**Kick-off: twin-head gantry robot with rotary vacuum grippers**

Our buyer is an integrator who builds steel blanking lines. He fits each robot to one customer's site. His customers now stack blanks by hand, which is slow and injures people. We expect to build 12 a year.

**The work**
- Two independent heads, each carrying one oily steel blank of up to 40 kg. Blanks measure from 1,000 x 700 to 1,100 x 1,350 mm, the first figure along the gantry.
- Pick from a line 950 mm above the floor; stack down to 200 mm.
- Each head serves at least 2.4 m of the gantry with the other parked. Two stacks may stand 1.4 m apart, centre to centre.
- At least 2.2 m/s along the gantry with the blank raised, and 1.0 m/s up and down. Half a turn, either way, within 2 s.
- Repeatability at the blank: ±0.5 mm.
- Nothing may drop when the power fails.

**The site**
- 4.0 m clear height in service, 5.5 m during erection, and 7.2 m along the line.
- At most 4 t in all, and no single lift over 1.5 t.
- Floors are up to 8 mm out of level between the feet.
- 400 V three-phase and air at 6 bar arrive at the right-hand end from the integrator's cabinet. IP54. He supplies the fence and the safety controller.

**What must fit**
- Grippers change at an ISO 9409-1-160-6-M10 flange with a 100 H7 recess.
- On the inner side of each leg, 800 to 960 mm above the floor, the integrator drills and taps M16 holes on site for his own guides and sensors.

**Cost**
Aim for €95,000 to build, without the cabinet. Processes and suppliers are open.

The designer's answer:

**What a head has to carry**

I estimate 316 kg on each lift: ram 120, wrist 90, gripper 66, blank 40. A whole head, with its motors' inertia, acts like 686 kg. I plan 4 m/s² along the gantry, so travel needs 686 x 4 = 2.7 kN. Holding a head up takes 316 x 9.81 = 3.1 kN, and lifting it at 3.2 m/s² takes 4.1 kN.

**One beam, two heads on its face**

Two articulated arms would stand on the floor where the stacks belong, and at 1.4 m centres their sweeps would cross. A portal with two beams needs rails aligned between separate beams over 5 m. One beam carries both rails, and its seats can be milled in one set-up.

The price is twist, because the heads hang in front. The two heads apply about 4.4 kN m. A closed box of 457 x 305 x 12.7 mm has a torsion constant of 5.8 x 10⁸ mm⁴. It turns 2.2 x 10⁶ x 2,840 / (80,000 x 5.8 x 10⁸) = 0.00013 rad, which is 0.2 mm at the lowered cups. An I-section of equal area with 15 mm walls has about 1.4 x 10⁶ mm⁴, some 400 times less. Even if both heads could stand at mid-span, the box would sag only 0.4 mm (12 kN over 5,680 mm, I = 5.5 x 10⁸ mm⁴).

The rolled tube isn't straight enough for rails. Each rail therefore lies on eleven welded pads 480 mm long, which follow the tube's bow. After stress relief, all 22 pads are milled from 31.75 to 25 mm, with a shoulder as the rail's datum.

**Feet for a floor that isn't level**

The beam bolts onto two columns of 305 mm box. Each foot stands on four hollow levelling screws. The gantry is levelled first, then the anchor holes are drilled through the screws and the gap is grouted. The gap is 10 mm, and a low foot can rise another 22 mm. A 25.4 mm plate on each column's inner face, 760 to 1,000 mm above the floor, takes the integrator's threads.

**Travel: one belt for both heads**

A rack would need some 4 m of hardened pieces, aligned and greased above the stacks. One fixed AT20 belt, 150 mm wide, serves both heads. Each head wraps it round a driven pulley between two idlers.

The pulley moves 28 x 20 = 560 mm a turn. A 20 N m motor through 10:1 gives 20 x 10 x 0.95 / 0.0891 = 2.1 kN continuously and 6.4 kN at peak. At 2.5 m/s it turns at 2,680 rpm.

Tensioned to 7 kN, the belt pulls the pulley with 14 kN. That is no load for a gearbox shaft, so the pulley runs on two 6016 bearings on a C45 journal under the deck. The journal sees 14,000 x 80 / 27,000 = 41 MPa at rest, and under 60 MPa at peak thrust.

With a head near one end of the belt, the short side takes most of the peak thrust. It reaches about 13 kN, and its idler 18 kN. Held only from above, the idler's 35 mm axle would see 18,400 x 101 / 4,209 = 442 MPa and lean, and a leaning idler walks the belt sideways. A tie plate therefore holds the lower ends.

**Lift: a plain ram on a rack**

Under 4.0 m there is room for a one-piece ram, so I don't need a telescope. A ball screw of 20 mm lead would turn at 3,000 rpm for 1.0 m/s, and a lift belt would hang 316 kg on one strand. A module 3 rack does neither.

The motor and 10:1 ratio are those of the travel axis, with a right-angle gearbox. They give 4.7 kN continuously and 1.2 m/s. The gearbox limits the peak to 12 kN. A 72-tooth wheel bridges the gap from the pinion, behind, to the rack on the ram's back. Rack and pinion push the wheel the same way, so its axle sees up to 24 kN: 24,000 x 36 / 4,209 = 205 MPa, which calls for 42CrMo4. The brake holds 43 x 10 / 0.039 = 11 kN.

The ram is a 310 x 160 mm 6063 extrusion. Its T-slots take the screws of the wrist and the cable plates without tapped holes.

**Half a turn, with its hoses**

Gripper and blank have an inertia of about 24 kg m², of which the eight innermost cups bring 0.6. The wrist's 180 N m gives 7.5 rad/s², so half a turn takes 1.4 s at 180°/s. Two 32018 taper roller bearings, back to back, carry the spindle. In an emergency stop the lower one sees about 1.0 kN x 0.47 m / 0.1 m = 4.7 kN.

A slip ring with an air union would turn endlessly, which nobody asked for. A reverse-bend chain in a round tray gives ±180° with uncut lines. The tray is 1,100 mm across, just inside the 1,130 mm gripper.

**Holding oily sheet**

Twenty-six 80 mm cups sit in four rows, each with its own ejector. A flow valve shuts any uncovered cup. The smallest blank covers twelve cups: 12 x 5,027 mm² x 0.08 = 4.8 kN. At 4 m/s² and a friction of 0.2, a 40 kg blank needs 392 + 160 / 0.2 = 1.2 kN. An emergency stop, at up to 9.4 m/s², needs 392 + 376 / 0.2 = 2.3 kN, and four cups under a small thick blank would give only 1.6 kN.

The double-sheet sensor stands on the inner ties, above every blank. Near the frame's edge it would miss blanks less than 1,130 mm deep, and a second sheet could cling and fall. The frame is welded 6061 tube, to keep the inertia down.

**Made in dozens**

Twenty-four carriages a year won't repay a casting pattern. Carriage, deck and cheeks are 25 mm 6061 plates, routed and screwed together. The frame is sawn box and cut plate. Dowels with diamond pins locate the joints that matter, so holes needn't match perfectly. Bought are motors, gearboxes, guides, belt, bearings, chains, cups and valves.

**Lines, assembly and service**

Two connectors sit above the right column. Lines run along the beam top, through a chain behind the beam, over a second chain to the ram and down a duct into the tray.

The beam goes up bare, then rails and trough. Carriages are built on the bench and slide on from the end, and the belt goes in next. The rams then drop in from above while there is 5.5 m of height, and wrists and grippers follow. A pin locks the raised ram before the lift motor comes off. The lift bracket slides on dowels against a jack screw to set the mesh.

**Check against the brief**

- Payload 40 kg: met by estimate, with a grip of at least 4.8 kN against the 2.3 kN of an emergency stop; the friction on oily sheet is to be tested.
- Heights: met, cups from 180 to 1,090 mm for 200 and 950 mm.
- Coverage: met, 2.59 m each for 2.4 m. Stack centres: met, down to 1.2 m for 1.4 m.
- Speeds: met, 2.5 m/s raised and 1.2 m/s lifting, for 2.2 and 1.0 m/s. Half turn: met by estimate, 1.4 s of the 2 s.
- Repeatability: to be tested.
- Power failure: met for the lift, with over three times the load; check valves hold the vacuum, leakage to be tested.
- Height: met, 3.55 m of 4.0 m in service; in erection a ram held over the deck reaches 4.4 m of 5.5 m, which leaves 1.1 m for the hoist. Length: met, 6.46 m of 7.2 m.
- Mass: met by estimate, 3.5 t of 4 t, to be confirmed by weighing. Heaviest lift: met, the beam at about 1.15 t of 1.5 t.
- Floor: met, 22 mm of lift for 8 mm. Supply: met, both connectors at the right-hand end. Flange: met, six M10 on a 160 mm circle round a 100 H7 recess. M16 threads: met, 25.4 mm plates that cover 800 to 960 mm. IP54: to be tested.
- Cost: not costed, so €95,000 isn't shown; bought parts, made pieces and assembly must be priced before release. One motor type for two axes, a shared belt, stock sections and small buffers serve it.

The trade-offs and open points are these. The travel buffers take a head at only 1 m/s, so a cam switch 735 mm ahead triggers the stop, which needs 330 mm. The brake alone (43 x 10 / 0.0891 = 4.8 kN) needs about 445 mm, and 2.5 x 0.1 = 0.25 m more if it takes 0.1 s to grip: 695 mm in all. That time is assumed, and 0.12 s would already overrun the 735 mm. The brake must be timed before release; if it is slower, the top speed must come down (at 2.2 m/s the same sum gives 565 mm). A planned stop takes 780 mm, so a head is already braking when it meets its cam. The right end stop stands against the rail ends, so it carries a striker 150 mm long, the buffer's length. Without it a lowered gripper would clear the right column's gussets by only 26 mm before the travel buffer gives; with it, by 176 mm. At the left column it clears them by 75 mm, which even at creep speed needs a test. With the ram more than 600 mm down, travel is limited to 0.25 m/s. Turning needs 880 mm to a gusset and 1,760 mm to the other head. If both heads brake at peak the same way, the belt's slack side may lose its tension; that needs a test. Near an end it will: most of 2 x 6.4 kN comes off 7 kN, so a belt that stays taut in every stop is missed. The tension must rise, once belt, anchors, idlers and journal are recalculated. That isn't in the model yet, and it holds up release. The tray comes off with the gripper, so each change also means freeing a hose, a cable and the chain's end. Changing a ram later needs more than 4.3 m of height, and the site has 4.0 m in service. This stays open: either a way out to the front must be worked out, with the lift blocks unscrewed from the cheeks, or the buyer must be asked for more height above one spot.

design.py (build123d, millimetres) builds the pieces and their assembly, and ends with product, the parts list, where each made piece names the folder of its shop programs. Its other words: bodies: what moves as one, the first standing still; joins: how the copies of a body hold; joints: a tree, each at 0 in the pose drawn; stops: copies that meet at the end of a range; couples: gears, screws, belts and cables; cables: drawn only; order: each copy with the way it comes from, and how far; show: about six seconds of the product at work; stands: false if it is held, hung or bolted down; mounted: what a wall, door or bench holds; yearly: how many are made in a year; spec: the ratings, loads, sizes and flows of such a product; drives: what moves each axis; tools: tool points with their payload. Part 1 of 5:

FILE: design.py
"""Twin-head gantry robot with rotary vacuum grippers.

Each head travels on a belt, lifts on a rack and turns its gripper about the vertical.
Heights count from the floor, y from the beam's front face, and x in a head from the middle of its ram.
"""
from collections import defaultdict, namedtuple
from math import atan, atan2, ceil, cos, degrees, hypot, isclose, pi, radians, sin, sqrt, tan

from build123d import *


UP, DOWN, LEFT, RIGHT, FRONT, BACK = (0, 0, 1), (0, 0, -1), (-1, 0, 0), (1, 0, 0), (0, -1, 0), (0, 1, 0)
SIDES = (-1, 1)
CORNERS = [(a, b) for a in SIDES for b in SIDES]


def facing(at, z, x=None):
    """The place whose z axis, and x axis if given, point these ways."""
    return Plane(origin=at, x_dir=x, z_dir=z).location


def polar(r, angle, *z):
    return (r * cos(radians(angle)), r * sin(radians(angle)), *z)


def bolt_circle(d, count, z, start=45, centre=(0, 0)):
    return [tuple(Vector(centre) + Vector(polar(d / 2, start + 360 * k / count, z))) for k in range(count)]


# ---------------------------------------------------------------- sizes: stock and standards
SIGN_T, THIN, SHEET = 1.21, 1.9, 3.04
T6, T10, T13, T16, T19, T25, T32, T38 = 6.35, 9.53, 12.7, 15.88, 19.05, 25.4, 31.75, 38.1
FACED = 25  # 25.4 plate with both faces machined
FINE_PITCH = {33: 1.5, 36: 1.5}
PITCH = {3: 0.5, 4: 0.7, 5: 0.8, 6: 1, 8: 1.25, 10: 1.5, 12: 1.75, 14: 2, 16: 2, 20: 2.5, 24: 3, **FINE_PITCH}
CLEARANCE = {3: 3.4, 4: 4.5, 5: 5.5, 6: 6.6, 8: 9, 10: 11, 12: 13.5, 14: 15.5, 16: 17.5, 20: 22, 24: 25}
SPOT_FACE = {6: 11, 8: 14.5, 10: 18, 12: 20, 14: 23}
CLINCH = {4: (5.4, 7.9, 2), 6: (8.7, 11, 4)}  # self-clinching nuts: shank, body, height
LEAD_IN, PILOT_PLAY, DOWEL_D, DOWEL_L = 0.5, 0.04, 10, 30
# Deck, lift stops, rack and wrist housing are each located by a round dowel and clocked by a diamond pin, which lets the holes' distance differ by 0.22 each way.
DIAMOND_D, DIAMOND_LAND, DIAMOND_WAIST, DIAMOND_HEAD = 9.9, 2.5, 7, 7
DIAMOND_SEAT, DIAMOND_PRESS, DIAMOND_SHANK = 12, 0.02, 13  # ISO 286 H7/p6; the wider shank is shut in between its hole's floor and the mating face
EDGE_BREAK = 0.3  # cut edges are dressed by hand, milled outlines by the chamfer mill
G14_D, G14_PITCH = 13.157, 1.337  # ISO 228 G1/4

# ---------------------------------------------------------------- sizes: columns and beam
BEAM_L, BEAM_H, BEAM_D, WALL, BOX_R = 6000, 457.2, 304.8, 12.7, 25.4
BEAM_Z, BEAM_Y, COLUMN_X = 1878, BEAM_D / 2, 2840
BEAM_TOP, BEAM_BOTTOM = BEAM_Z + BEAM_H / 2, BEAM_Z - BEAM_H / 2
SOLE, FOOT, FOOT_R, ANCHOR_PITCH = (780, 640), (740, 600), 45, (660, 480)
GROUT_GAP, STUD_L = 10, 170
FOOT_TOP = T38 + GROUT_GAP + T32
SLEEVE_THREAD, SLEEVE_L, SLEEVE_BORE, SLEEVE_D, SLEEVE_AF, SLEEVE_HEAD = 36, 96, 28.5, 57.15, 50, 14  # a hollow levelling screw that passes the anchor's 28 mm drill
CAP, CAP_T, CAP_BOLT_PITCH = (320, 372), 31.3, (64, 344)  # cap and pad are milled flat after welding
CAP_Z = BEAM_BOTTOM - 2 * CAP_T
COLUMN_L = CAP_Z - FOOT_TOP
GUSSET_W, GUSSET_H, GUSSET_LAND, GUSSET_Y = 135, 585, 12, 112
COLUMN_PAD, COLUMN_PAD_Z = (230, 240), 880
LUG_W, LUG_H, LUG_EYE, LUG_X, LUG_Y = 150, 64, 30, 570, 128
Guide = namedtuple("Guide", "width height length pitch screw sink block_w flange_w block_l block_h holes")
TRAVEL_GUIDE = Guide(53, 44, 5280, 120, 14, 20, 100, 140, 167, 70, (95, 116))  # ISO 12090 size 55, flanged block
LIFT_GUIDE = Guide(34, 29, 1840, 80, 8, 12, 70, 70, 138, 55, (72, 50))  # ISO 12090 size 35, long block
RAIL_GAP, SEAT_W, SEAT_SHIFT, NIPPLE, WIPER = 384, 76.2, 12, 12, 18
SEAT_HOLES = 4  # each rail lies on a row of butted pads, which follow the bow of the beam's tube
SEAT_L = SEAT_HOLES * TRAVEL_GUIDE.pitch
RAIL_Z = [BEAM_Z + s * RAIL_GAP / 2 for s in SIDES]
END_STOP, END_STOP_X = (50.8, 88.9, 400), 2645
CAM, CAM_X, CAM_Z, CAM_SCREW_PITCH = (870, 38.1, T19), (-1870, 1320), 1824, 800  # each cam trips its head's switch 735 before the buffer
SPARE_HOLES = [(-1714, 0, 1886), (280, 0, 1895), (430, 0, 1895)]
BUTTON_BOX, BUTTON_Z = (72, 72, 56), 1300

# ---------------------------------------------------------------- sizes: carriage and travel drive
HEAD_X = (-800, 1320)
PLATE_BACK = -FACED - TRAVEL_GUIDE.block_h
PLATE_FRONT, PLATE_MID = PLATE_BACK - FACED, PLATE_BACK - FACED / 2
PLATE_X, PLATE_Z, DECK_Z = (-235, 500), 1610, 2336
DECK_TOP = DECK_Z + FACED
WINDOW_X, WINDOW_Z, INNER_R = (240, 440), 2150, 8
TRAVEL_BLOCKS = [(x, z) for x in (-118, 414) for z in RAIL_Z]
BELT_W, BELT_PITCH, BELT_BACK, BELT_TOOTH, BELT_Z = 150, 20, 3, 5, 2235  # AT20 profile
TOOTH_ROOT, TOOTH_TIP = 14.6, 10
PULLEY_TEETH, PULLEY_D, PULLEY_W, PULLEY_RIM, PULLEY_X, PULLEY_Y = 28, 175.4, 160, 4, 335, -120
IDLER_D, IDLER_Y = 180, 0  # the least diameter on the back of an AT20 belt
IDLER_SPAN = PULLEY_D / 2 + BELT_BACK + IDLER_D / 2
IDLER_X = [PULLEY_X + s * IDLER_SPAN for s in SIDES]
BELT_Y, PULLEY_Z = IDLER_Y + IDLER_D / 2, BELT_Z - PULLEY_W / 2
Bearing = namedtuple("Bearing", "bore outside width split")
IDLER_BEARING, WHEEL_BEARING, WRIST_BEARING = Bearing(35, 72, 17, 48), Bearing(35, 72, 27, 48), Bearing(90, 140, 32, 112)  # 6207, 3207, 32018
PULLEY_BEARING = Bearing(80, 125, 22, 96)  # 6016
COLLAR_D, COLLAR_L, AXLE_HEAD, AXLE_THREAD, AXLE_THREAD_L, SHOULDER_D = 44.45, DECK_Z - PULLEY_Z - PULLEY_W, 6, 24, 42, 63
AXLE_FLATS, COLLAR_FOOT, COLLAR_NOSE, AXLE_WASHER_T = 41, 69.85, 5, 10  # the wide foot takes the axle's bending into the deck
TIE_X, TIE_Y, TIE_NOTCH, TIE_Z = (80, 545), (PLATE_BACK, 30), (335, -70), PULLEY_Z - AXLE_HEAD - T16  # the notch clears the upper runner block
TIE_WASHER_D, TIE_WASHER_BORE, TIE_WASHER_T = 30, 17, 3  # ISO 7089 M16, 300 HV
AXLE_WASHER_D, WHEEL_AXLE_HEAD = 57.15, 22  # the wheel axle's flats stand out of the wheel, for a spanner
JOURNAL_FLANGE, JOURNAL_FLANGE_T, JOURNAL_SHOULDER, JOURNAL_SPIGOT, JOURNAL_BORE = 188, 18, 90, 22, 66
JOURNAL_SPIGOT_D, JOURNAL_RECESS_Z = 138, 6  # the gearbox's pilot sits in a 130 H7 recess in the spigot, so shaft and pulley share one axis
DRIVE_FLANGE, DRIVE_FLANGE_T, DRIVE_CIRCLE, DRIVE_SLEEVE, DRIVE_RECESS = 155, 10, 139, 63.5, 18  # the pulley's steel hub
PULLEY_BEARING_Z = (DRIVE_RECESS + 11, PULLEY_W - PULLEY_BEARING.width)
JOURNAL_GROOVE, JOURNAL_TIP = 76.5, 9  # DIN 471 for a shaft of 80
ANCHOR_X, ANCHOR_L, ANCHOR_FOOT_Y, ANCHOR_TOP, TENSION_SLOT = 2840, 200, (BELT_Y - 50, BELT_Y + 66), 2340, 20
SLOT_WASHER_D, SLOT_WASHER_BORE, SLOT_WASHER_T = 35, 13, 5  # DIN 6340; it bridges the anchor's slot
CLAMP_H, CLAMP_T = 204, 20
JACK, JACK_X, JACK_Z = (T32, 76.2, 100), 2962, 2180
SKIRT_X, SKIRT_Y, SKIRT_H = (203, 476), -305, 137
DECK_X, DECK_Y, DECK_WING_Y, DECK_TAIL_X = (-345, 570), (SKIRT_Y + SHEET, 220), 45, (-140, 150)
RIB_Z, RIB_TIP, RIB_BULGE = 1712, 20, 25
HOLDER_L, HOLDER_W, HOLDER_PITCH, BUFFER_Y, BUFFER_Z, BUFFER_THREAD, BUFFER_STUD = 140, 63.5, 40, -52, 1945, 16, 20
HOLDER_X = (PLATE_X[0] - HOLDER_PITCH, PLATE_X[1])  # their outer ends
BUFFER_L, STRIKER_L, SHORT_STRIKER_L, STRIKER_D, STRIKER_FLATS = 150, 275, 150, 28.575, 24
DISTRIBUTOR, DISTRIBUTOR_AT = (100, 78, 55), (337, PLATE_FRONT, 1902)
OIL_OUTLETS, OIL_LEVELS = (14, 30), {1: (74, 80, 86, 92), -1: (98, 104, 110, 116)}  # the pitch of the distributor's rear outlets, and how far above or below it the lines run
PUMP, PUMP_AT = (76, 70, 60), (528, -80, DECK_TOP)
SWITCH, SWITCH_NOSE, SWITCH_NOSE_AT, SWITCH_GAP = (30, 66, 26), 12, (-9, 15), 3
TRAVEL_SWITCH_X, LEAD_HOLE, LEAD_HOLE_AT = -192, 18, (28, -75)

# ---------------------------------------------------------------- sizes: ram and lift drive
RAM_W, RAM_D, RAM_L, RAM_Y, RAM_TOP, RAM_R = 310, 160, 1945, -246, 3480, 4
RAM_Z, RAM_FRONT, RAM_BACK = RAM_TOP - RAM_L, RAM_Y - RAM_D / 2, RAM_Y + RAM_D / 2
RAM_WALL, RAM_RIB, RAM_PAD = 7, 24, 54
RAIL_GROOVE, RAIL_SUNK, SHIM_T = 40, 3, 3  # milled rail seats; the rear wall of each is the rail's datum
RACK_STRIP_X, RACK_SEAT = (22, 82), 1  # a milled strip on the back
RAIL_X, RACK_Y = RAM_W / 2 - RAIL_SUNK, RAM_BACK + RACK_SEAT
SLOT_PITCH, SLOT_W, SLOT_LIP, SLOT_ROOM_W, SLOT_DEPTH = 76, 14, 9, 24, 20  # for DIN 508 nuts of size 14
SLOT_X = [SLOT_PITCH * (k - 1.5) for k in range(4)]
CHEEK_X, CHEEK_Z = RAIL_X + LIFT_GUIDE.block_h + SHIM_T, 1630
CHEEK_MID, CHEEK_OUT = CHEEK_X + FACED / 2, CHEEK_X + FACED
LIFT_BLOCK_Z = (1702, 2262)
LIFT_UP, LIFT_DOWN, OVERRUN_UP, OVERRUN_DOWN = 10, 900, 30, 50  # to the shock absorbers, and their strokes
MODULE, PINION_TEETH, WHEEL_TEETH, BACKLASH, PRESSURE_ANGLE = 3, 26, 72, 0.1, 20
RACK_W, RACK_H, RACK_TEETH, RACK_X, RACK_SPARE_TEETH, RACK_SCREW_PITCH = 28.575, 28.575, 114, SLOT_X[2] + T25 / 2, 8, 140
RACK_L = RACK_TEETH * pi * MODULE
GEAR_Z, WHEEL_X, WHEEL_W, WHEEL_SHOULDER = 2475, 46, 36, 3
RACK_Z = GEAR_Z - RACK_SPARE_TEETH * pi * MODULE + RACK_L / 2
WHEEL_Y = RACK_Y + RACK_H - MODULE + MODULE * WHEEL_TEETH / 2
PINION_Y = WHEEL_Y + MODULE * (WHEEL_TEETH + PINION_TEETH) / 2
CIRCLIP_D, CIRCLIP_T, CIRCLIP_GROOVE = 75, 2.5, 2.65  # DIN 472 for a bore of 72
BRACKET_X, BRACKET_Y, BRACKET_H = WHEEL_X + WHEEL_W - WHEEL_SHOULDER + COLLAR_L, (-85, 215), 215.9
BRACKET_MID, BRACKET_SCREW_Y, SETTER, SETTER_Z = BRACKET_X + FACED / 2, (-68, 5, 32, 198), (50.8, T19, 60), DECK_TOP + 18
FELT_TEETH, FELT_W, FELT_ANGLE, FELT_BORE, FELT_THREAD = 18, 30, 40, 12, 10
STOP, STOP_Z, STOP_HOLES = (100, 63.5, 44.45), (1700, 2260), (70, 38)
ABSORBER_THREAD, ABSORBER_NOSE, ABSORBER_BUTTON, ABSORBER_TAIL = 33, 12, 14, 46
DOG, DOG_X = (120, 50.8, 41.275), -SLOT_PITCH
STOP_X, ABSORBER_Y, DOG_GAP = DOG_X, PLATE_FRONT - STOP[2] / 2, (STOP[1] + DOG[1]) / 2 + ABSORBER_NOSE + ABSORBER_BUTTON
DOG_Z = (STOP_Z[0] - DOG_GAP - OVERRUN_UP - LIFT_UP, STOP_Z[1] + DOG_GAP + OVERRUN_DOWN + LIFT_DOWN)
PIN_D, PIN_Y, PIN_Z, PIN_PARKED = 20, -205, 2140, (-265, -200, DECK_TOP)  # the service pin locks the raised ram through the left cheek
CHAIN_PLATE, CHAIN_PLATE_AT = (320, 330), (-177, RAM_FRONT, 3087)
DUCT_BRACKET, DUCT_BRACKET_AT = (260, 110), (-207, RAM_FRONT, 1712)
DUCT_X, DUCT_Z, DUCT_L, DUCT_W, DUCT_D, COVER_LEG, COVER_GAP = -270, 1690, 1345, 131, 84, 32, 6
DUCT_BACK = RAM_FRONT - T10
DUCT_WINDOW_Y, DUCT_WINDOW_Z = (-60, -26), (2530, 2660)
SIGN = (140, 74)
FLAG, FLAG_Y, FLAG_Z = (80, 31.75, T6), -299, 1923  # the lift switch sees it when the ram is up

# ---------------------------------------------------------------- sizes: motors and gearboxes
Servo = namedtuple("Servo", "side corner flange pilot circle screw shaft shaft_l body cap_d cap_l adapter plug_way")
AXIS_SERVO = Servo(190, 250, 15, 180, 215, 12, 32, 58, 215, 172, 100, 200, -1)  # IEC 60072 flange FF215
WRIST_SERVO = Servo(150, 200, 12, 130, 165, 10, 24, 50, 270, 142, 95, 170, 1)  # IEC 60072 flange FF165
JOURNAL, BRAKE_L, SOCKET, SOCKET_OUT, SOCKET_Y, SOCKET_DROP, PLUG_L = 40, 40, 28, 45, 22, 26, 110
GEAR_FLANGE, GEAR_FLANGE_T, GEAR_PILOT, GEAR_CIRCLE, GEAR_BODY, GEAR_SHAFT, GEAR_NECK = 141, 16, 130, 165, 140, 40, 55
TRAVEL_GEAR_H, TRAVEL_ADAPTER_H, GEAR_SHAFT_L = 274, 75, 82
LIFT_GEAR_REACH, LIFT_GEAR_H = 265, 120
TURN_GEAR_H, TURN_ADAPTER_H, TURN_PILOT, TURN_CIRCLE, TURN_SHAFT, TURN_SHAFT_Z = 203, 62, 80, 110, 32, (-88, -30)
TRAVEL_RATIO, LIFT_RATIO, TURN_RATIO = 10, 10, 40
Key = namedtuple("Key", "width length shaft")
KEY_H, KEY_SUNK, KEYWAY = 8, 5, 3.3  # DIN 6885
GEAR_KEY, SPINDLE_KEY = Key(12, 70, GEAR_SHAFT), Key(10, 50, TURN_SHAFT)
END_WASHER_D, END_WASHER_T = 53.975, 6
PINION_X, PINION_W = 10, GEAR_SHAFT_L + 1
TRAVEL_SHAFT_Z = (-FACED - COLLAR_L - GEAR_SHAFT_L, -FACED - COLLAR_L)
LIFT_SHAFT_Z = (PINION_X + 1 - BRACKET_X - FACED, PINION_X + PINION_W - BRACKET_X - FACED)
PULLEY_RECESS, DRIVE_TOP = PULLEY_W - GEAR_SHAFT_L - 1, PULLEY_W - 2

# ---------------------------------------------------------------- sizes: wrist, tray and gripper, about the wrist axis
AXIS_Y = -455
HOUSING_W, HOUSING_Y, HOUSING_Z, HOUSING_TOP, HOUSING_BEVEL = 290, (-145, RAM_FRONT - AXIS_Y), 1485, 1645, 50
SEAL_D, SEAL_W, SEAL_LAND, SEAL_OVERSIZE = WRIST_BEARING.outside, 12, 100, 0.15
WRIST_BEARING_Z = (1502, 1600)  # back to back
TAPER_CUP_W, TAPER_CUP_BORE, TAPER_ANGLE, CUP_SHOULDER = 24, 122, 15.75, 128  # ISO 355 3CC090; both cups seat on the housing's middle shoulder
SPIGOT_Z = WRIST_BEARING_Z[1] + WRIST_BEARING.width
ADAPTER_D, ADAPTER_TOP, ADAPTER_ROOM, ADAPTER_ROOF = 218, 1712, 126, 28
FLANGE_Z, FLANGE_D, FLANGE_T, FLANGE_CIRCLE, FLANGE_PILOT, PILOT_L = 1414, 200, 24, 160, 100, 8  # ISO 9409-1-160-6-M10, with its 100 H7 recess
LOCK_NUT_D, LOCK_NUT_H, LOCK_PITCH, SPINDLE_NECK, SPINDLE_TOP, SPINDLE_HOLLOW, SPINDLE_HUB_L = 120, 26, 2, 60, 1678, 45, 60  # M90 x 2
LOCK_SCREW_CIRCLE, LOCK_SCREW_KEY = 105, 4  # the nut is sunk in the housing, so its three set screws are turned from above
TUBE, TUBE_WALL, TUBE_R, POST_W = 38.1, 3.175, 1, 50.8
RING_R, RING_H, TRAY_Z, TRAY_HOLE = 550, 108, FLANGE_Z + TUBE, 230
RING_IN, TRAY_TOP = RING_R - SHEET, TRAY_Z + SHEET
SEAM_ANGLE, STRAP_ANGLE, STRAP_H, STRAP_Z = -49, 7, 80, TRAY_Z + 22
SIGN_ANGLE = degrees(SIGN[0] / RING_R)
RING_SIGNS = ((-104.5, -89.5), (-84,))
DRUM_R, DRUM_H, DRUM_Z, DRUM_GAP, DISC_HOLE = 202, 68, 1461, 0.3, 120
TRAY_PORT, TRAY_PORT_SIZE = (-360, -330), (80, 60, 25)
FRAME_W, FRAME_D, FRAME_TOP = 1130, 1350, 1185
FRAME_Z, FRAME_X, FRAME_Y = FRAME_TOP - TUBE / 2, (FRAME_W - TUBE) / 2, (FRAME_D - TUBE) / 2
POST_X, POST_Y, HUB, HUB_Z, TRAY_BAR_L = 125, 245, (330, 570), FLANGE_Z - T19, 940
STRUT_SLOPE, STRUT_Z, BRACE_X, BRACE_Z = 32, 1362, 425, 1174
CUP_HOLDER_L, PLUNGER_HEAD, PLUNGER_THREAD, STEM_D, CUP_D, CUP_H, CUP_Z = 108, (44, 32, 32), 20, 12, 80, 41, 1080
PLUNGER_TUBE, PLUNGER_STROKE, PROBE_STROKE = 17, 25, 40
CUP_HOLDER_TOP = FRAME_TOP - TUBE + CUP_HOLDER_L
END_CUP_X, MID_CUP_X = (-485, -330, -80, 180, 485), (-485, -390, -295, -200, 200, 295, 390, 485)  # the smallest blank covers twelve cups
CUP_ROWS = [(TUBE - FRAME_Y, END_CUP_X), (TUBE - POST_Y, MID_CUP_X), (POST_Y - TUBE, MID_CUP_X), (FRAME_Y - TUBE, END_CUP_X)]
CUPS = [(x, y) for y, row in CUP_ROWS for x in row]
SHELF, SHELF_X, SHELF_Y, SHELF_HOLES = (84, 250), 518, -360, [(-12, -105), (-12, 75)]
VALVES, IO_BOX, BOX_Y, LID_T = (72, 150, 185), (84, 150, 60), SHELF_Y - 15, 3
BOARD, BOARD_HOLES, BOARD_LIFT = (60, 100, 1.6), (50, 90), 9
GLAND_Z, TERMINAL_Y = BOARD_LIFT + 14, (-26, 0, 26)
GLANDS = [((-IO_BOX[0] / 2, 0, GLAND_Z), LEFT, 11), *[((IO_BOX[0] / 2, y, GLAND_Z), RIGHT, 8) for y in TERMINAL_Y]]
SENSOR_SHELF, SENSOR_Y, SENSOR, SENSOR_X, PROBE_D, PROBE_Z = (276, 80), -140, (140, 70, 55), 15, 42, CUP_Z + 5
SHELF_TOP = FRAME_TOP + T6

# ---------------------------------------------------------------- sizes: energy chains and cable ways
Chain = namedtuple("Chain", "height width radius pitch moving fixed pad")
TRAVEL_CHAIN, LIFT_CHAIN = Chain(70, 180, 175, 91, 8, 13, 4), Chain(50, 134, 125, 65, 4, 13, 20)
TRAVEL_CHAINS = [TRAVEL_CHAIN, TRAVEL_CHAIN._replace(moving=5)]  # each straight run is longer than half the travel that uses it up
BAND, BAR_W, BAR_T, BEND_LINKS, TONGUE, TONGUE_HOLES = 7, 16, 4, 6, 60, (45, 25)
TOW_X, TROUGH_Y, TOW_TOP, TOW_STEM_X, TOW_STEM_Y, TOW_HEAD = 260, 445, DECK_TOP + T13, (-130, -30), 90, (300, 250)
TOW_REACH, TOW_KNEE_Y, TOW_CLAMP_Y, TOW_CLAMP_H = 120, 195, 335, 50
NODE, NODE_X, NODE_Y, NODE_BUS_Y, NODE_PORT_Y, NODE_PORT_X, NODE_EAR = (150, 60, 55), -25, 298, -16, 14, (-35, 0, 35), 12  # the carriage's fieldbus module
LINE_H = TRAVEL_CHAIN.pad + TRAVEL_CHAIN.height / 2  # the lines cross the tow arm at this height
TRAVEL_BEND_Z = TOW_TOP + LINE_H - TRAVEL_CHAIN.radius
TROUGH_FLOOR = TRAVEL_BEND_Z - TRAVEL_CHAIN.radius - TRAVEL_CHAIN.height / 2 - 1 - BAR_T
TROUGH_L, TROUGH_W, TROUGH_H, TROUGH_SCREW_PITCH = 2000, 260, 80, (1200, 208)
ANGLE_W, ANGLE_L = 100, 275
LIFT_BEND_Y, LIFT_BEND_Z = DUCT_BACK - LIFT_CHAIN.pad - LIFT_CHAIN.height / 2 + LIFT_CHAIN.radius, 3390
MAST_Y = LIFT_BEND_Y + LIFT_CHAIN.radius + LIFT_CHAIN.height / 2 + 1 + BAR_T
MAST_W, MAST_H, MAST_FOOT, MAST_WINDOW = 140, 620, 110, (100, 30, 120)
TURN_CHAIN_H, TURN_CHAIN_W, TURN_PAD, TURN_CHAIN_ANGLES = 36, 70, 8, (135, -15, 200)
TURN_CHAIN_R = (DRUM_R + SHEET + TURN_PAD + TURN_CHAIN_H / 2, RING_IN - TURN_PAD - TURN_CHAIN_H / 2)
TURN_CHAIN_Z = TRAY_TOP + TURN_CHAIN_W / 2
FEED_Y, FEED_W, FEED_H, FEED_TOP, FEED_KNEE, FEED_END, FEED_MOUTH, FEED_SLOPE, FEED_R = 214, 124, 115, 2462, 2640, 2986, 2230, 32, 150
CABLE_COVER_X, CABLE_COVER_H, CABLE_COVER_FLANGE, CABLE_CLAMP, CABLE_CLAMP_X, CABLE_TIERS = (690, 2090), 40, 32, (30, 142, 34), 2110, (8, 24)
CABLE_CLAMP_PITCH = 126
CONNECTOR_PLATE, CONNECTOR_Z, CONNECTOR, CONNECTOR_CUT, CONNECTOR_HOLES = (160, 370), (2378, 2431), (142, 44, 30), (116, 35), (130, 32)  # size 24 B

# ---------------------------------------------------------------- sizes: cables and hoses, as diameter and jacket
POWER, FEEDBACK, BUS, AIR = (14, "#f07818 plastic"), (9, "#a9aba6 plastic"), (11, "#3a3a3a plastic"), (12, "#3f78d0 plastic")
SIGNAL, SENSOR_LEAD, VALVE_LEAD, VACUUM, OIL = (5, "black rubber"), (8, "#d8402c plastic"), (8, "black rubber"), (8, "#3f78d0 plastic"), (8, "#6f9fe0 plastic")
EARTH, OIL_BRANCH, LUG_T, LUG_BARREL = (5, "#8fb52a plastic"), (4, "#e4e2da plastic"), 1, (0, 22, 3.5)
TRAVEL_LINES = {"bus": BUS, "turn feedback": FEEDBACK, "travel feedback": FEEDBACK, "lift feedback": FEEDBACK, "air": AIR, "turn power": POWER, "travel power": POWER, "lift power": POWER, "earth": EARTH}
LIFT_LINES, LINE_GAP, LIFT_LANE = [AIR, BUS, FEEDBACK, POWER, EARTH], 2, 22

# ---------------------------------------------------------------- where the pieces lie
COLUMNS = [Location((COLUMN_X, BEAM_Y, 0)), Location((-COLUMN_X, BEAM_Y, 0), (0, 0, 180))]
WRIST = Pos(0, AXIS_Y, 0)
TRAVEL_GEAR_AT = Pos(PULLEY_X, PULLEY_Y, DECK_TOP)
LIFT_GEAR_AT = facing((BRACKET_X + FACED, PINION_Y, GEAR_Z), RIGHT, BACK)
TRAVEL_MOTOR_AT = TRAVEL_GEAR_AT * Location((0, 0, TRAVEL_GEAR_H), (0, 0, -45))
LIFT_MOTOR_AT = Location((BRACKET_X + FACED + LIFT_GEAR_REACH, PINION_Y, GEAR_Z + LIFT_GEAR_H), (0, 0, -90))
TURN_MOTOR_AT = Pos(0, 0, ADAPTER_TOP + TURN_GEAR_H)
TRAVEL_CHAIN_AT = [facing((TOW_X + s * (TOW_REACH + chain.moving * chain.pitch), TROUGH_Y, TRAVEL_BEND_Z), (0, -s, 0), (s, 0, 0)) for s, chain in zip(SIDES, TRAVEL_CHAINS)]
LIFT_CHAIN_AT = facing((DUCT_X, LIFT_BEND_Y, LIFT_BEND_Z), RIGHT, UP)
SWITCH_AT = [facing((CHEEK_OUT, -280, FLAG_Z - SWITCH_NOSE_AT[1]), RIGHT, BACK), facing((TRAVEL_SWITCH_X, PLATE_BACK, CAM_Z), BACK, DOWN)]
CABLE_CLAMP_AT, TOW_CLAMP_AT, NODE_AT = Pos(CABLE_CLAMP_X, FEED_Y, BEAM_TOP), Location((TOW_X, TOW_CLAMP_Y, TOW_TOP), (0, 0, -90)), Pos(NODE_X, NODE_Y, TOW_TOP)
WHEEL_AT = facing((WHEEL_X, WHEEL_Y, GEAR_Z), RIGHT, BACK)
FELT_AT = WHEEL_AT * Location(polar(MODULE * (WHEEL_TEETH + FELT_TEETH) / 2, FELT_ANGLE, BRACKET_X - WHEEL_X), (0, 0, 180 / FELT_TEETH))
EARTH_AT = {"frame": facing((FEED_END + T6, FEED_Y - 40, 2290), RIGHT, BACK), "carriage": facing((TOW_X + 130, TROUGH_Y - 105, TOW_TOP), UP, LEFT),
            "lift chain": facing((sum(TOW_STEM_X) / 2, TOW_KNEE_Y + 10, TOW_TOP), UP, BACK), "ram": facing((DUCT_X + 2 * LIFT_LANE, DUCT_BACK - THIN, 2938), FRONT, RIGHT)}
AT = {
    "Cable cover": facing((CABLE_COVER_X[0], FEED_Y, BEAM_TOP), RIGHT, BACK),
    "Sole plate": Location(), "Foot": Pos(0, 0, T38 + GROUT_GAP), "Column": Pos(0, 0, FOOT_TOP), "Column cap": Pos(0, 0, CAP_Z), "Beam pad": Pos(0, 0, CAP_Z + CAP_T),
    "Beam": Pos(0, BEAM_Y, BEAM_Z), "Rail seat": facing(((SEAT_L - TRAVEL_GUIDE.length) / 2, 0, RAIL_Z[0]), FRONT, RIGHT), "Cam": facing((CAM_X[0], 0, CAM_Z), FRONT, RIGHT),
    "End stop": Pos(-END_STOP_X - END_STOP[0] / 2, -END_STOP[1] / 2, BEAM_Z - END_STOP[2] / 2),
    "Anchor foot": Pos(-ANCHOR_X, sum(ANCHOR_FOOT_Y) / 2, BEAM_TOP), "Anchor upright": facing((-ANCHOR_X, BELT_Y, BEAM_TOP + T13), FRONT, RIGHT),
    "Jack block": Pos(-JACK_X - JACK[0] / 2, BELT_Y - T25 / 2, BEAM_TOP), "Connector plate": facing((FEED_END, FEED_Y, BEAM_TOP), RIGHT, BACK),
    "Trough": facing((-BEAM_L / 2, TROUGH_Y, TROUGH_FLOOR - SHEET), RIGHT, BACK),
    "Trough bracket": facing((-TROUGH_L - (TROUGH_SCREW_PITCH[0] + ANGLE_W) / 2, BEAM_D, TROUGH_FLOOR - SHEET), RIGHT, BACK),
    "Carriage plate": facing((0, PLATE_BACK, PLATE_Z), FRONT, RIGHT), "Deck": Pos(0, 0, DECK_Z), "Cheek": facing((CHEEK_X, SKIRT_Y, CHEEK_Z), RIGHT, BACK),
    "Rib": Pos(CHEEK_OUT, PLATE_FRONT, RIB_Z - T16 / 2), "Skirt": Pos(SKIRT_X[0], SKIRT_Y, DECK_Z),
    "Buffer holder": facing((PLATE_X[1] - HOLDER_L / 2, PLATE_BACK, BUFFER_Z), BACK, RIGHT), "Lift stop": facing((STOP_X, PLATE_FRONT, STOP_Z[0]), FRONT, RIGHT),
    "Lift bracket": facing((BRACKET_X, 0, DECK_TOP), RIGHT, BACK), "Tow arm": Pos(TOW_X, TROUGH_Y, DECK_TOP),
    "Chain mast": facing((DUCT_X - MAST_W / 2, MAST_Y, DECK_TOP), RIGHT, BACK),
    "Idler axle": Pos(IDLER_X[0], IDLER_Y, PULLEY_Z), "Idler tie": Pos(0, 0, TIE_Z),
    "Pulley journal": Pos(PULLEY_X, PULLEY_Y, DECK_Z), "Pulley hub": Pos(PULLEY_X, PULLEY_Y, PULLEY_Z), "Setting block": Pos(BRACKET_MID, DECK_Y[1] + SETTER[1] / 2, DECK_Z),
    "Ram": Pos(0, RAM_Y, RAM_Z), "Ram cap": Pos(0, RAM_Y, RAM_TOP), "Rack": facing((RACK_X + RACK_W / 2, RACK_Y, RACK_Z), BACK, UP),
    "Rack bar": facing((SLOT_X[2], RACK_Y, RACK_Z), BACK, UP), "Flag": facing((RAM_W / 2, FLAG_Y, FLAG_Z), RIGHT, UP),
    "Dog": facing((DOG_X, RAM_BACK, DOG_Z[0]), BACK, RIGHT), "Chain plate": facing(CHAIN_PLATE_AT, FRONT, RIGHT), "Duct bracket": facing(DUCT_BRACKET_AT, FRONT, RIGHT),
    "Duct": Pos(DUCT_X, DUCT_BACK, DUCT_Z), "Duct cover": Pos(DUCT_X, DUCT_BACK - DUCT_D - COVER_GAP, DUCT_Z),
    "Wrist housing": Pos(0, 0, HOUSING_Z), "Adapter": Pos(0, 0, HOUSING_TOP), "Spindle": Pos(0, 0, FLANGE_Z), "Drum disc": Pos(0, 0, HOUSING_Z - SHEET),
    "Drum": Location((0, 0, DRUM_Z), (0, 0, 90)), "Tray floor": Pos(0, 0, TRAY_Z), "Tray wall": Location((0, 0, TRAY_Z), (0, 0, SEAM_ANGLE)),
    "Seam strap": Location((0, 0, STRAP_Z), (0, 0, SEAM_ANGLE - STRAP_ANGLE / 2)), "Hub plate": Pos(0, 0, HUB_Z),
    "Cup holder": Pos(*CUPS[0], FRAME_TOP - TUBE), "Shelf": Pos(SHELF_X, SHELF_Y, FRAME_TOP), "Sensor shelf": Pos(0, SENSOR_Y, FRAME_TOP),
}

# ---------------------------------------------------------------- screw patterns: each screw bears at "at", points along "way" and passes "grip" before its thread
Screws = namedtuple("Screws", "kind m length grip way at")  # screws on the moving links go in with medium-strength threadlocker
CAP_SCREW, BUTTON_SCREW, HEX_BOLT = "Cap screw", "Button screw", "Hex bolt"


def row(pitch, count):
    return [pitch * (k - (count - 1) / 2) for k in range(count)]


def rail_holes(guide):
    return row(guide.pitch, guide.length // guide.pitch)


def some(screws, first, last):
    return screws._replace(at=screws.at[first:last])


def moved(place, screws):
    way = (place * Pos(screws.way)).position - place.position
    return screws._replace(way=tuple(way), at=[tuple((place * Pos(p)).position) for p in screws.at])


def chain_screws(chain, fixed):
    """The two screws in the tongue at a chain's fixed or moving end, about the middle of its bend."""
    along, across = TONGUE_HOLES
    if fixed:
        return Screws(BUTTON_SCREW, 6, 12, BAR_T, FRONT, [(-chain.fixed * chain.pitch - along, -chain.radius - chain.height / 2 - 1, s * across) for s in SIDES])
    return Screws(CAP_SCREW, 6, 5 * ceil((chain.pad + 12) / 5), chain.pad + 6, FRONT, [(-chain.moving * chain.pitch - along, chain.radius - chain.height / 2 + 6, s * across) for s in SIDES])


def motor_screws(servo):
    return Screws(CAP_SCREW, servo.screw, 5 * round((servo.flange + 1.7 * servo.screw) / 5), servo.flange, DOWN, bolt_circle(servo.circle, 4, servo.flange))


STUDS = Screws("Stud", 24, T32 + T38, T32, DOWN, [(a * ANCHOR_PITCH[0] / 2, b * ANCHOR_PITCH[1] / 2, FOOT_TOP) for a, b in CORNERS])
CAP_BOLTS = Screws(CAP_SCREW, 12, 50, CAP_T, UP, [(x, s * CAP_BOLT_PITCH[1] / 2, CAP_Z) for x in row(CAP_BOLT_PITCH[0], 5) for s in SIDES])
BUTTON_SCREWS = Screws(CAP_SCREW, 5, 16, 5, BACK, [(0, -BEAM_D / 2 - 5, BUTTON_Z + s * 46) for s in SIDES])
TRAVEL_RAIL_SCREWS = Screws(CAP_SCREW, 14, 45, 24, BACK, [(x, -FACED - 24, z) for z in RAIL_Z for x in rail_holes(TRAVEL_GUIDE)])
END_STOP_SCREWS = Screws(CAP_SCREW, 12, 110, END_STOP[1], BACK, [(s * (END_STOP_X + END_STOP[0] / 2), -END_STOP[1], BEAM_Z + z) for s in SIDES for z in (-165, -110, 110, 165)])
CAM_SCREWS = Screws(CAP_SCREW, 6, 20, 12, BACK, [(x + s * CAM_SCREW_PITCH / 2, -12, CAM_Z) for x in CAM_X for s in SIDES])
ANCHOR_SCREWS = Screws(HEX_BOLT, 12, 30, T13 + SLOT_WASHER_T, DOWN, [(s * ANCHOR_X + x, BELT_Y + 42, BEAM_TOP + T13 + SLOT_WASHER_T) for s in SIDES for x in row(62, 3)])
CLAMP_SCREWS = Screws(CAP_SCREW, 10, 45, T25 + BELT_BACK, BACK, [(s * ANCHOR_X + x, BELT_Y - T25, BELT_Z + z) for s in SIDES for x in row(70, 3) for z in row(176, 2)])
JACK_BLOCK_SCREWS = Screws(CAP_SCREW, 12, 120, JACK[2], DOWN, [(a * (JACK_X + JACK[0] / 2), BELT_Y - T25 / 2 + 24 * b, BEAM_TOP + JACK[2]) for a, b in CORNERS])
JACK_SCREWS = [Screws(HEX_BOLT, 12, 80, JACK_X + JACK[0] - ANCHOR_X - ANCHOR_L / 2, (-s, 0, 0), [(s * (JACK_X + JACK[0]), BELT_Y - T25 / 2, JACK_Z)]) for s in SIDES]
TROUGH_SCREWS = Screws(BUTTON_SCREW, 6, 12, SHEET, DOWN, [(x + a * TROUGH_SCREW_PITCH[0] / 2, TROUGH_Y + b * TROUGH_SCREW_PITCH[1] / 2, TROUGH_FLOOR) for x in row(TROUGH_L, 3) for a, b in CORNERS])
CONNECTOR_SCREWS = Screws(CAP_SCREW, 4, 10, 4, LEFT, [(FEED_END + T6 + 4, FEED_Y + a * CONNECTOR_HOLES[0] / 2, z + b * CONNECTOR_HOLES[1] / 2) for z in CONNECTOR_Z for a, b in CORNERS])
CABLE_COVER_SCREWS = Screws(BUTTON_SCREW, 6, 12, THIN, DOWN, [(sum(CABLE_COVER_X) / 2 + x, FEED_Y - FEED_W / 2 - 20, BEAM_TOP + THIN) for x in row(600, 3)])
CABLE_CLAMP_SCREWS = Screws(CAP_SCREW, 5, 40, CABLE_CLAMP[2], DOWN, [(CABLE_CLAMP_X, FEED_Y + s * CABLE_CLAMP_PITCH / 2, BEAM_TOP + CABLE_CLAMP[2]) for s in SIDES])
EARTH_SCREWS = {link: moved(at, Screws(CAP_SCREW, 6, 12, LUG_T + THIN * (link == "ram"), DOWN, [(0, 0, LUG_T)])) for link, at in EARTH_AT.items()}
TROUGH_CHAIN_SCREWS = [moved(Pos(x, 0, 0) * at, chain_screws(TRAVEL_CHAIN, True)) for x, at in zip(HEAD_X, TRAVEL_CHAIN_AT)]

BLOCK_SINK = 14
TRAVEL_BLOCK_SCREWS = Screws(CAP_SCREW, 14, 25, FACED - BLOCK_SINK, BACK, [(x + a * TRAVEL_GUIDE.holes[0] / 2, PLATE_FRONT + BLOCK_SINK, z + b * TRAVEL_GUIDE.holes[1] / 2) for x, z in TRAVEL_BLOCKS for a, b in CORNERS])
LIFT_BLOCK_SCREWS = [Screws(CAP_SCREW, 8, 35, FACED, (-s, 0, 0), [(s * CHEEK_OUT, RAM_Y + b * LIFT_GUIDE.holes[1] / 2, z + a * LIFT_GUIDE.holes[0] / 2) for z in LIFT_BLOCK_Z for a, b in CORNERS]) for s in SIDES]
CHEEK_SCREWS = Screws(CAP_SCREW, 12, 50, FACED, FRONT, [(-s * CHEEK_MID, PLATE_BACK, 1975 + z) for s in SIDES for z in row(210, 4)])
RIB_SCREWS = Screws(CAP_SCREW, 8, 40, FACED, FRONT, [(x, PLATE_BACK, RIB_Z) for x in (275, 315)])
RIB_SIDE_SCREW = Screws(CAP_SCREW, 8, 40, FACED, RIGHT, [(CHEEK_X, -185, RIB_Z)])
DECK_SCREWS = Screws(CAP_SCREW, 12, 50, FACED, DOWN, [(x, PLATE_MID, DECK_TOP) for x in (-170, -10, 180, 462)])
DECK_CHEEK_SCREWS = Screws(CAP_SCREW, 12, 50, FACED, DOWN, [(-s * CHEEK_MID, y, DECK_TOP) for s in SIDES for y in (RAM_Y, -185)])
TIE_SCREWS = Screws(CAP_SCREW, 8, 40, FACED, BACK, [(x, PLATE_FRONT, TIE_Z + T16 / 2) for x in (100, 140)])
TIE_BOLTS = Screws(HEX_BOLT, 16, 35, T16 + TIE_WASHER_T, UP, [(x, IDLER_Y, TIE_Z - TIE_WASHER_T) for x in IDLER_X])  # class 10.9; tightened last, to 260 N m, before the belt is tensioned
DECK_DOWELS = [(x, PLATE_MID, DECK_Z) for x in (-135, 145)]
HOLDER_SCREWS = Screws(CAP_SCREW, 12, 40, FACED, BACK, [(edge - s * k * HOLDER_PITCH, PLATE_FRONT, BUFFER_Z) for s, edge in ((1, PLATE_X[1]), (-1, PLATE_X[0])) for k in (1, 2)])
STOP_SINK, JOURNAL_SINK, DOG_SINK = 11, 11, 12.7
STOP_SCREWS = Screws(CAP_SCREW, 10, 50, STOP[2] - STOP_SINK, BACK, [(STOP_X + a * STOP_HOLES[0] / 2, PLATE_FRONT - STOP[2] + STOP_SINK, z + b * STOP_HOLES[1] / 2) for z in STOP_Z for a, b in CORNERS])
STOP_DOWELS = [(STOP_X + s * STOP_HOLES[0] / 2, PLATE_FRONT, z) for z in STOP_Z for s in SIDES]
SKIRT_SCREWS = [Screws(BUTTON_SCREW, 8, 16, SHEET, BACK, [(PULLEY_X, SKIRT_Y, DECK_Z + FACED / 2)]), Screws(BUTTON_SCREW, 8, 16, SHEET, LEFT, [(SKIRT_X[1], -170, DECK_Z + FACED / 2)])]
GEAR_SCREWS = Screws(CAP_SCREW, 10, 40, FACED, UP, bolt_circle(GEAR_CIRCLE, 4, -FACED))
JOURNAL_GRIP = FACED + JOURNAL_FLANGE_T - JOURNAL_SINK
JOURNAL_SCREWS = moved(TRAVEL_GEAR_AT, Screws(CAP_SCREW, 10, 45, JOURNAL_GRIP, UP, bolt_circle(GEAR_CIRCLE, 4, -JOURNAL_GRIP)))
DRIVE_SCREWS = Screws(CAP_SCREW, 6, 25, DRIVE_FLANGE_T, UP, bolt_circle(DRIVE_CIRCLE, 12, DRIVE_RECESS - DRIVE_FLANGE_T))
PINION_SCREW = Screws(CAP_SCREW, 16, 35, END_WASHER_T + 1, UP, [(0, 0, LIFT_SHAFT_Z[0] - 1 - END_WASHER_T)])
# The lift bracket slides along two dowels; its jack screw sets 0.1 of backlash at the rack, and its four screws are then tightened from above.
BRACKET_SCREWS = Screws(CAP_SCREW, 12, 240, BRACKET_H, DOWN, [(BRACKET_MID, y, DECK_TOP + BRACKET_H) for y in BRACKET_SCREW_Y])
BRACKET_DOWELS = [(BRACKET_X - DOWEL_D / 2, y, DECK_TOP) for y in (-45, 175)]
SETTER_SCREWS = Screws(CAP_SCREW, 8, 35, SETTER[1], FRONT, [(BRACKET_MID + s * 16, DECK_Y[1] + SETTER[1], DECK_Z + FACED / 2) for s in SIDES])
MESH_SCREW = Screws(HEX_BOLT, 12, 30, BRACKET_Y[1] + 30 - DECK_Y[1] - SETTER[1], FRONT, [(BRACKET_MID, BRACKET_Y[1] + 30, SETTER_Z)])
TOW_SCREWS = Screws(CAP_SCREW, 10, 35, T13, DOWN, [(sum(TOW_STEM_X) / 2 + 30 * a, 142 + 30 * b, TOW_TOP) for a, b in CORNERS])
NODE_SCREWS = Screws(CAP_SCREW, 6, 16, 4, DOWN, [(s * (NODE[0] / 2 + NODE_EAR), NODE_PORT_Y, 4) for s in SIDES])
TOW_CLAMP_SCREWS = Screws(CAP_SCREW, 6, 60, TOW_CLAMP_H, DOWN, [(0, s * CABLE_CLAMP_PITCH / 2, TOW_CLAMP_H) for s in SIDES])
MAST_SCREWS = Screws(CAP_SCREW, 8, 25, T6, DOWN, [(DUCT_X + 45 * a, MAST_Y + 70 + 22 * b, DECK_TOP + T6) for a, b in CORNERS])
DISTRIBUTOR_SCREWS = Screws(CAP_SCREW, 6, 30, 18, BACK, [(DISTRIBUTOR_AT[0] + s * 38, PLATE_FRONT - 18, DISTRIBUTOR_AT[2]) for s in SIDES])
OIL_PORTS = {(s, k): (DISTRIBUTOR_AT[0] + x, PLATE_FRONT, DISTRIBUTOR_AT[2] + s * OIL_OUTLETS[1] / 2) for s in SIDES for k, x in enumerate(row(OIL_OUTLETS[0], 4))}
OIL_WAYS = {(s, k): (-side * (CHEEK_X - SHIM_T - NIPPLE), PLATE_FRONT, DISTRIBUTOR_AT[2] + s * OIL_LEVELS[s][k]) for s in SIDES for k, side in enumerate(SIDES)}
PUMP_SCREWS = Screws(CAP_SCREW, 6, 35, FACED, UP, [(PUMP_AT[0] + 25, PUMP_AT[1] + s * 20, DECK_Z) for s in SIDES])
SWITCH_SCREWS = Screws(CAP_SCREW, 5, 35, SWITCH[2], DOWN, [(0, y, SWITCH[2]) for y in (-24, -8)])

LIFT_RAIL_SCREWS = [Screws(CAP_SCREW, 8, 35, 17, (-s, 0, 0), [(s * (RAIL_X + 17), RAM_Y, RAM_Z + LIFT_GUIDE.length / 2 + z) for z in rail_holes(LIFT_GUIDE)]) for s in SIDES]
RACK_BAR_SCREWS = Screws(CAP_SCREW, 8, 35, T19 + RACK_SEAT, FRONT, [(SLOT_X[2], RACK_Y + T19, RACK_Z + z) for z in row(RACK_SCREW_PITCH, 7)])
RACK_SCREWS = Screws(CAP_SCREW, 8, 45, RACK_W, LEFT, [(RACK_X + RACK_W, RACK_Y + T19 / 2, RACK_Z + z) for z in row(RACK_SCREW_PITCH, 8)])
RACK_DOWELS, RACK_DOWEL_SUNK = [(RACK_X + RACK_W / 2, RACK_Y, RACK_Z + z) for z in row(2 * RACK_SCREW_PITCH, 2)], 13
DOG_DOWELS, HOUSING_DOWELS, DOWEL_SUNK = [(DOG_X, RAM_BACK, z) for z in DOG_Z], [(s * SLOT_PITCH, RAM_FRONT, 1590) for s in SIDES], DOWEL_L - RAM_WALL
FLAG_SCREWS = Screws(BUTTON_SCREW, 4, 16, FLAG[2], LEFT, [(RAM_W / 2 + FLAG[2], FLAG_Y - 8, FLAG_Z + s * 25) for s in SIDES])
DOG_SCREWS = Screws(CAP_SCREW, 12, 45, DOG[2] - DOG_SINK, FRONT, [(x, RAM_BACK + DOG[2] - DOG_SINK, z) for z in DOG_Z for x in SLOT_X[:2]])
CHAIN_PLATE_SCREWS = Screws(CAP_SCREW, 8, 25, T10, BACK, [(x, DUCT_BACK, CHAIN_PLATE_AT[2] + s * 135) for s in SIDES for x in SLOT_X[:2]])
DUCT_BRACKET_SCREWS = Screws(CAP_SCREW, 8, 25, T10, BACK, [(SLOT_X[0], DUCT_BACK, DUCT_BRACKET_AT[2] + s * 32) for s in SIDES])
DUCT_SCREWS = Screws(BUTTON_SCREW, 6, 12, THIN, BACK, [(DUCT_X + s * 40, DUCT_BACK - THIN, z) for z in (DUCT_Z + 40, DUCT_Z + DUCT_L - 40) for s in SIDES])
COVER_SCREWS = [Screws(BUTTON_SCREW, 4, 8, THIN, (-s, 0, 0), [(DUCT_X + s * (DUCT_W / 2 + THIN), DUCT_BACK - DUCT_D + 14, DUCT_Z + DUCT_L / 2 + z) for z in row(1100, 2)]) for s in SIDES]

EYES = Screws("Eye bolt", 12, 20.5, SHEET, DOWN, [(x, RAM_Y, RAM_TOP + SHEET) for x in SLOT_X[::3]])

HOUSING_GRIP = 243
HOUSING_SCREWS = Screws(CAP_SCREW, 12, 260, HOUSING_GRIP, BACK, [(x, HOUSING_Y[1] - HOUSING_GRIP, z) for z in (1555, 1625) for x in SLOT_X[::3]])
ADAPTER_SCREWS = Screws(CAP_SCREW, 10, 90, ADAPTER_TOP - HOUSING_TOP, DOWN, bolt_circle(192, 4, ADAPTER_TOP, 0))
TURN_GEAR_SCREWS = Screws(CAP_SCREW, 8, 40, ADAPTER_ROOF, UP, bolt_circle(TURN_CIRCLE, 4, ADAPTER_TOP - ADAPTER_ROOF))
DISC_SCREWS = Screws(BUTTON_SCREW, 8, 16, SHEET, UP, bolt_circle(260, 4, HOUSING_Z - SHEET))
FLANGE_SCREWS = Screws(CAP_SCREW, 10, 40, T19, UP, bolt_circle(FLANGE_CIRCLE, 6, HUB_Z, 30))
FLANGE_DOWEL, FLANGE_DOWEL_OUT = [(FLANGE_CIRCLE / 2, 0, FLANGE_Z)], 12
DRUM_CHAIN_SCREWS = moved(Rot(0, 0, TURN_CHAIN_ANGLES[0] + 25), Screws(BUTTON_SCREW, 6, 16, TURN_PAD, LEFT, [(DRUM_R + SHEET + TURN_PAD, 0, TURN_CHAIN_Z + 12 + s * 7) for s in SIDES]))
WALL_CHAIN_SCREWS = moved(Rot(0, 0, TURN_CHAIN_ANGLES[2]), Screws(BUTTON_SCREW, 6, 12, SHEET, LEFT, [(RING_R, 0, TURN_CHAIN_Z + s * 15) for s in SIDES]))
STRAP_SCREWS = moved(Rot(0, 0, SEAM_ANGLE + STRAP_ANGLE / 4), Screws(BUTTON_SCREW, 6, 10, SHEET, LEFT, [(RING_R, 0, STRAP_Z + STRAP_H / 2 + s * 16) for s in SIDES]))
SHELF_SCREWS = [Screws(CAP_SCREW, 6, 12, 4, DOWN, [(s * (SHELF_X + x), SHELF_Y + y, SHELF_TOP + 4) for x, y in SHELF_HOLES]) for s in SIDES]
SENSOR_SCREWS = Screws(CAP_SCREW, 6, 16, T6, UP, [(SENSOR_X + s * 55, SENSOR_Y, FRAME_TOP) for s in SIDES])
IO_BOX_AT = Pos(-SHELF_X, BOX_Y, SHELF_TOP)
BOARD_SCREWS = Screws(CAP_SCREW, 3, 6, BOARD[2], DOWN, [(a * BOARD_HOLES[0] / 2, b * BOARD_HOLES[1] / 2, BOARD_LIFT + BOARD[2]) for a, b in CORNERS])
LID_SCREWS = Screws(CAP_SCREW, 4, 10, LID_T, DOWN, [(a * (IO_BOX[0] / 2 - 7), b * (IO_BOX[1] / 2 - 7), IO_BOX[2] + LID_T) for a, b in CORNERS])

# ---------------------------------------------------------------- hole tables of the made pieces, in each piece's own coordinates
Holes = namedtuple("Holes", "kind d depth way at through")


def shifted(points, way, by):
    return [tuple(Vector(p) + Vector(way) * by) for p in points]


def passes(screws, depth=None, sink=0):
    """Clearance holes, counterbored by sink."""
    mouths = shifted(screws.at, screws.way, -sink)
    hole = Holes("drill", CLEARANCE[screws.m], sink + (depth or screws.grip), screws.way, mouths, True)
    return [hole, Holes("sink", SPOT_FACE[screws.m], sink, screws.way, mouths, False)] if sink else [hole]


def takes(screws, through=None):
    """Tapped holes: through a wall of that thickness, or blind and two pitches longer than the screw needs."""
    depth = through or ceil(screws.length - screws.grip + 2 * PITCH[screws.m])
    return [Holes("tap", screws.m, depth, screws.way, shifted(screws.at, screws.way, screws.grip), bool(through))]


def clinches(screws, t):
    """Holes for clinch nuts, in sheet that is too thin for a thread."""
    return [Holes("drill", CLINCH[screws.m][0], t, screws.way, shifted(screws.at, screws.way, screws.grip), True)]


def holes(kind, d, depth, way, at, through=True):
    return [Holes(kind, d, depth, way, at, through)]
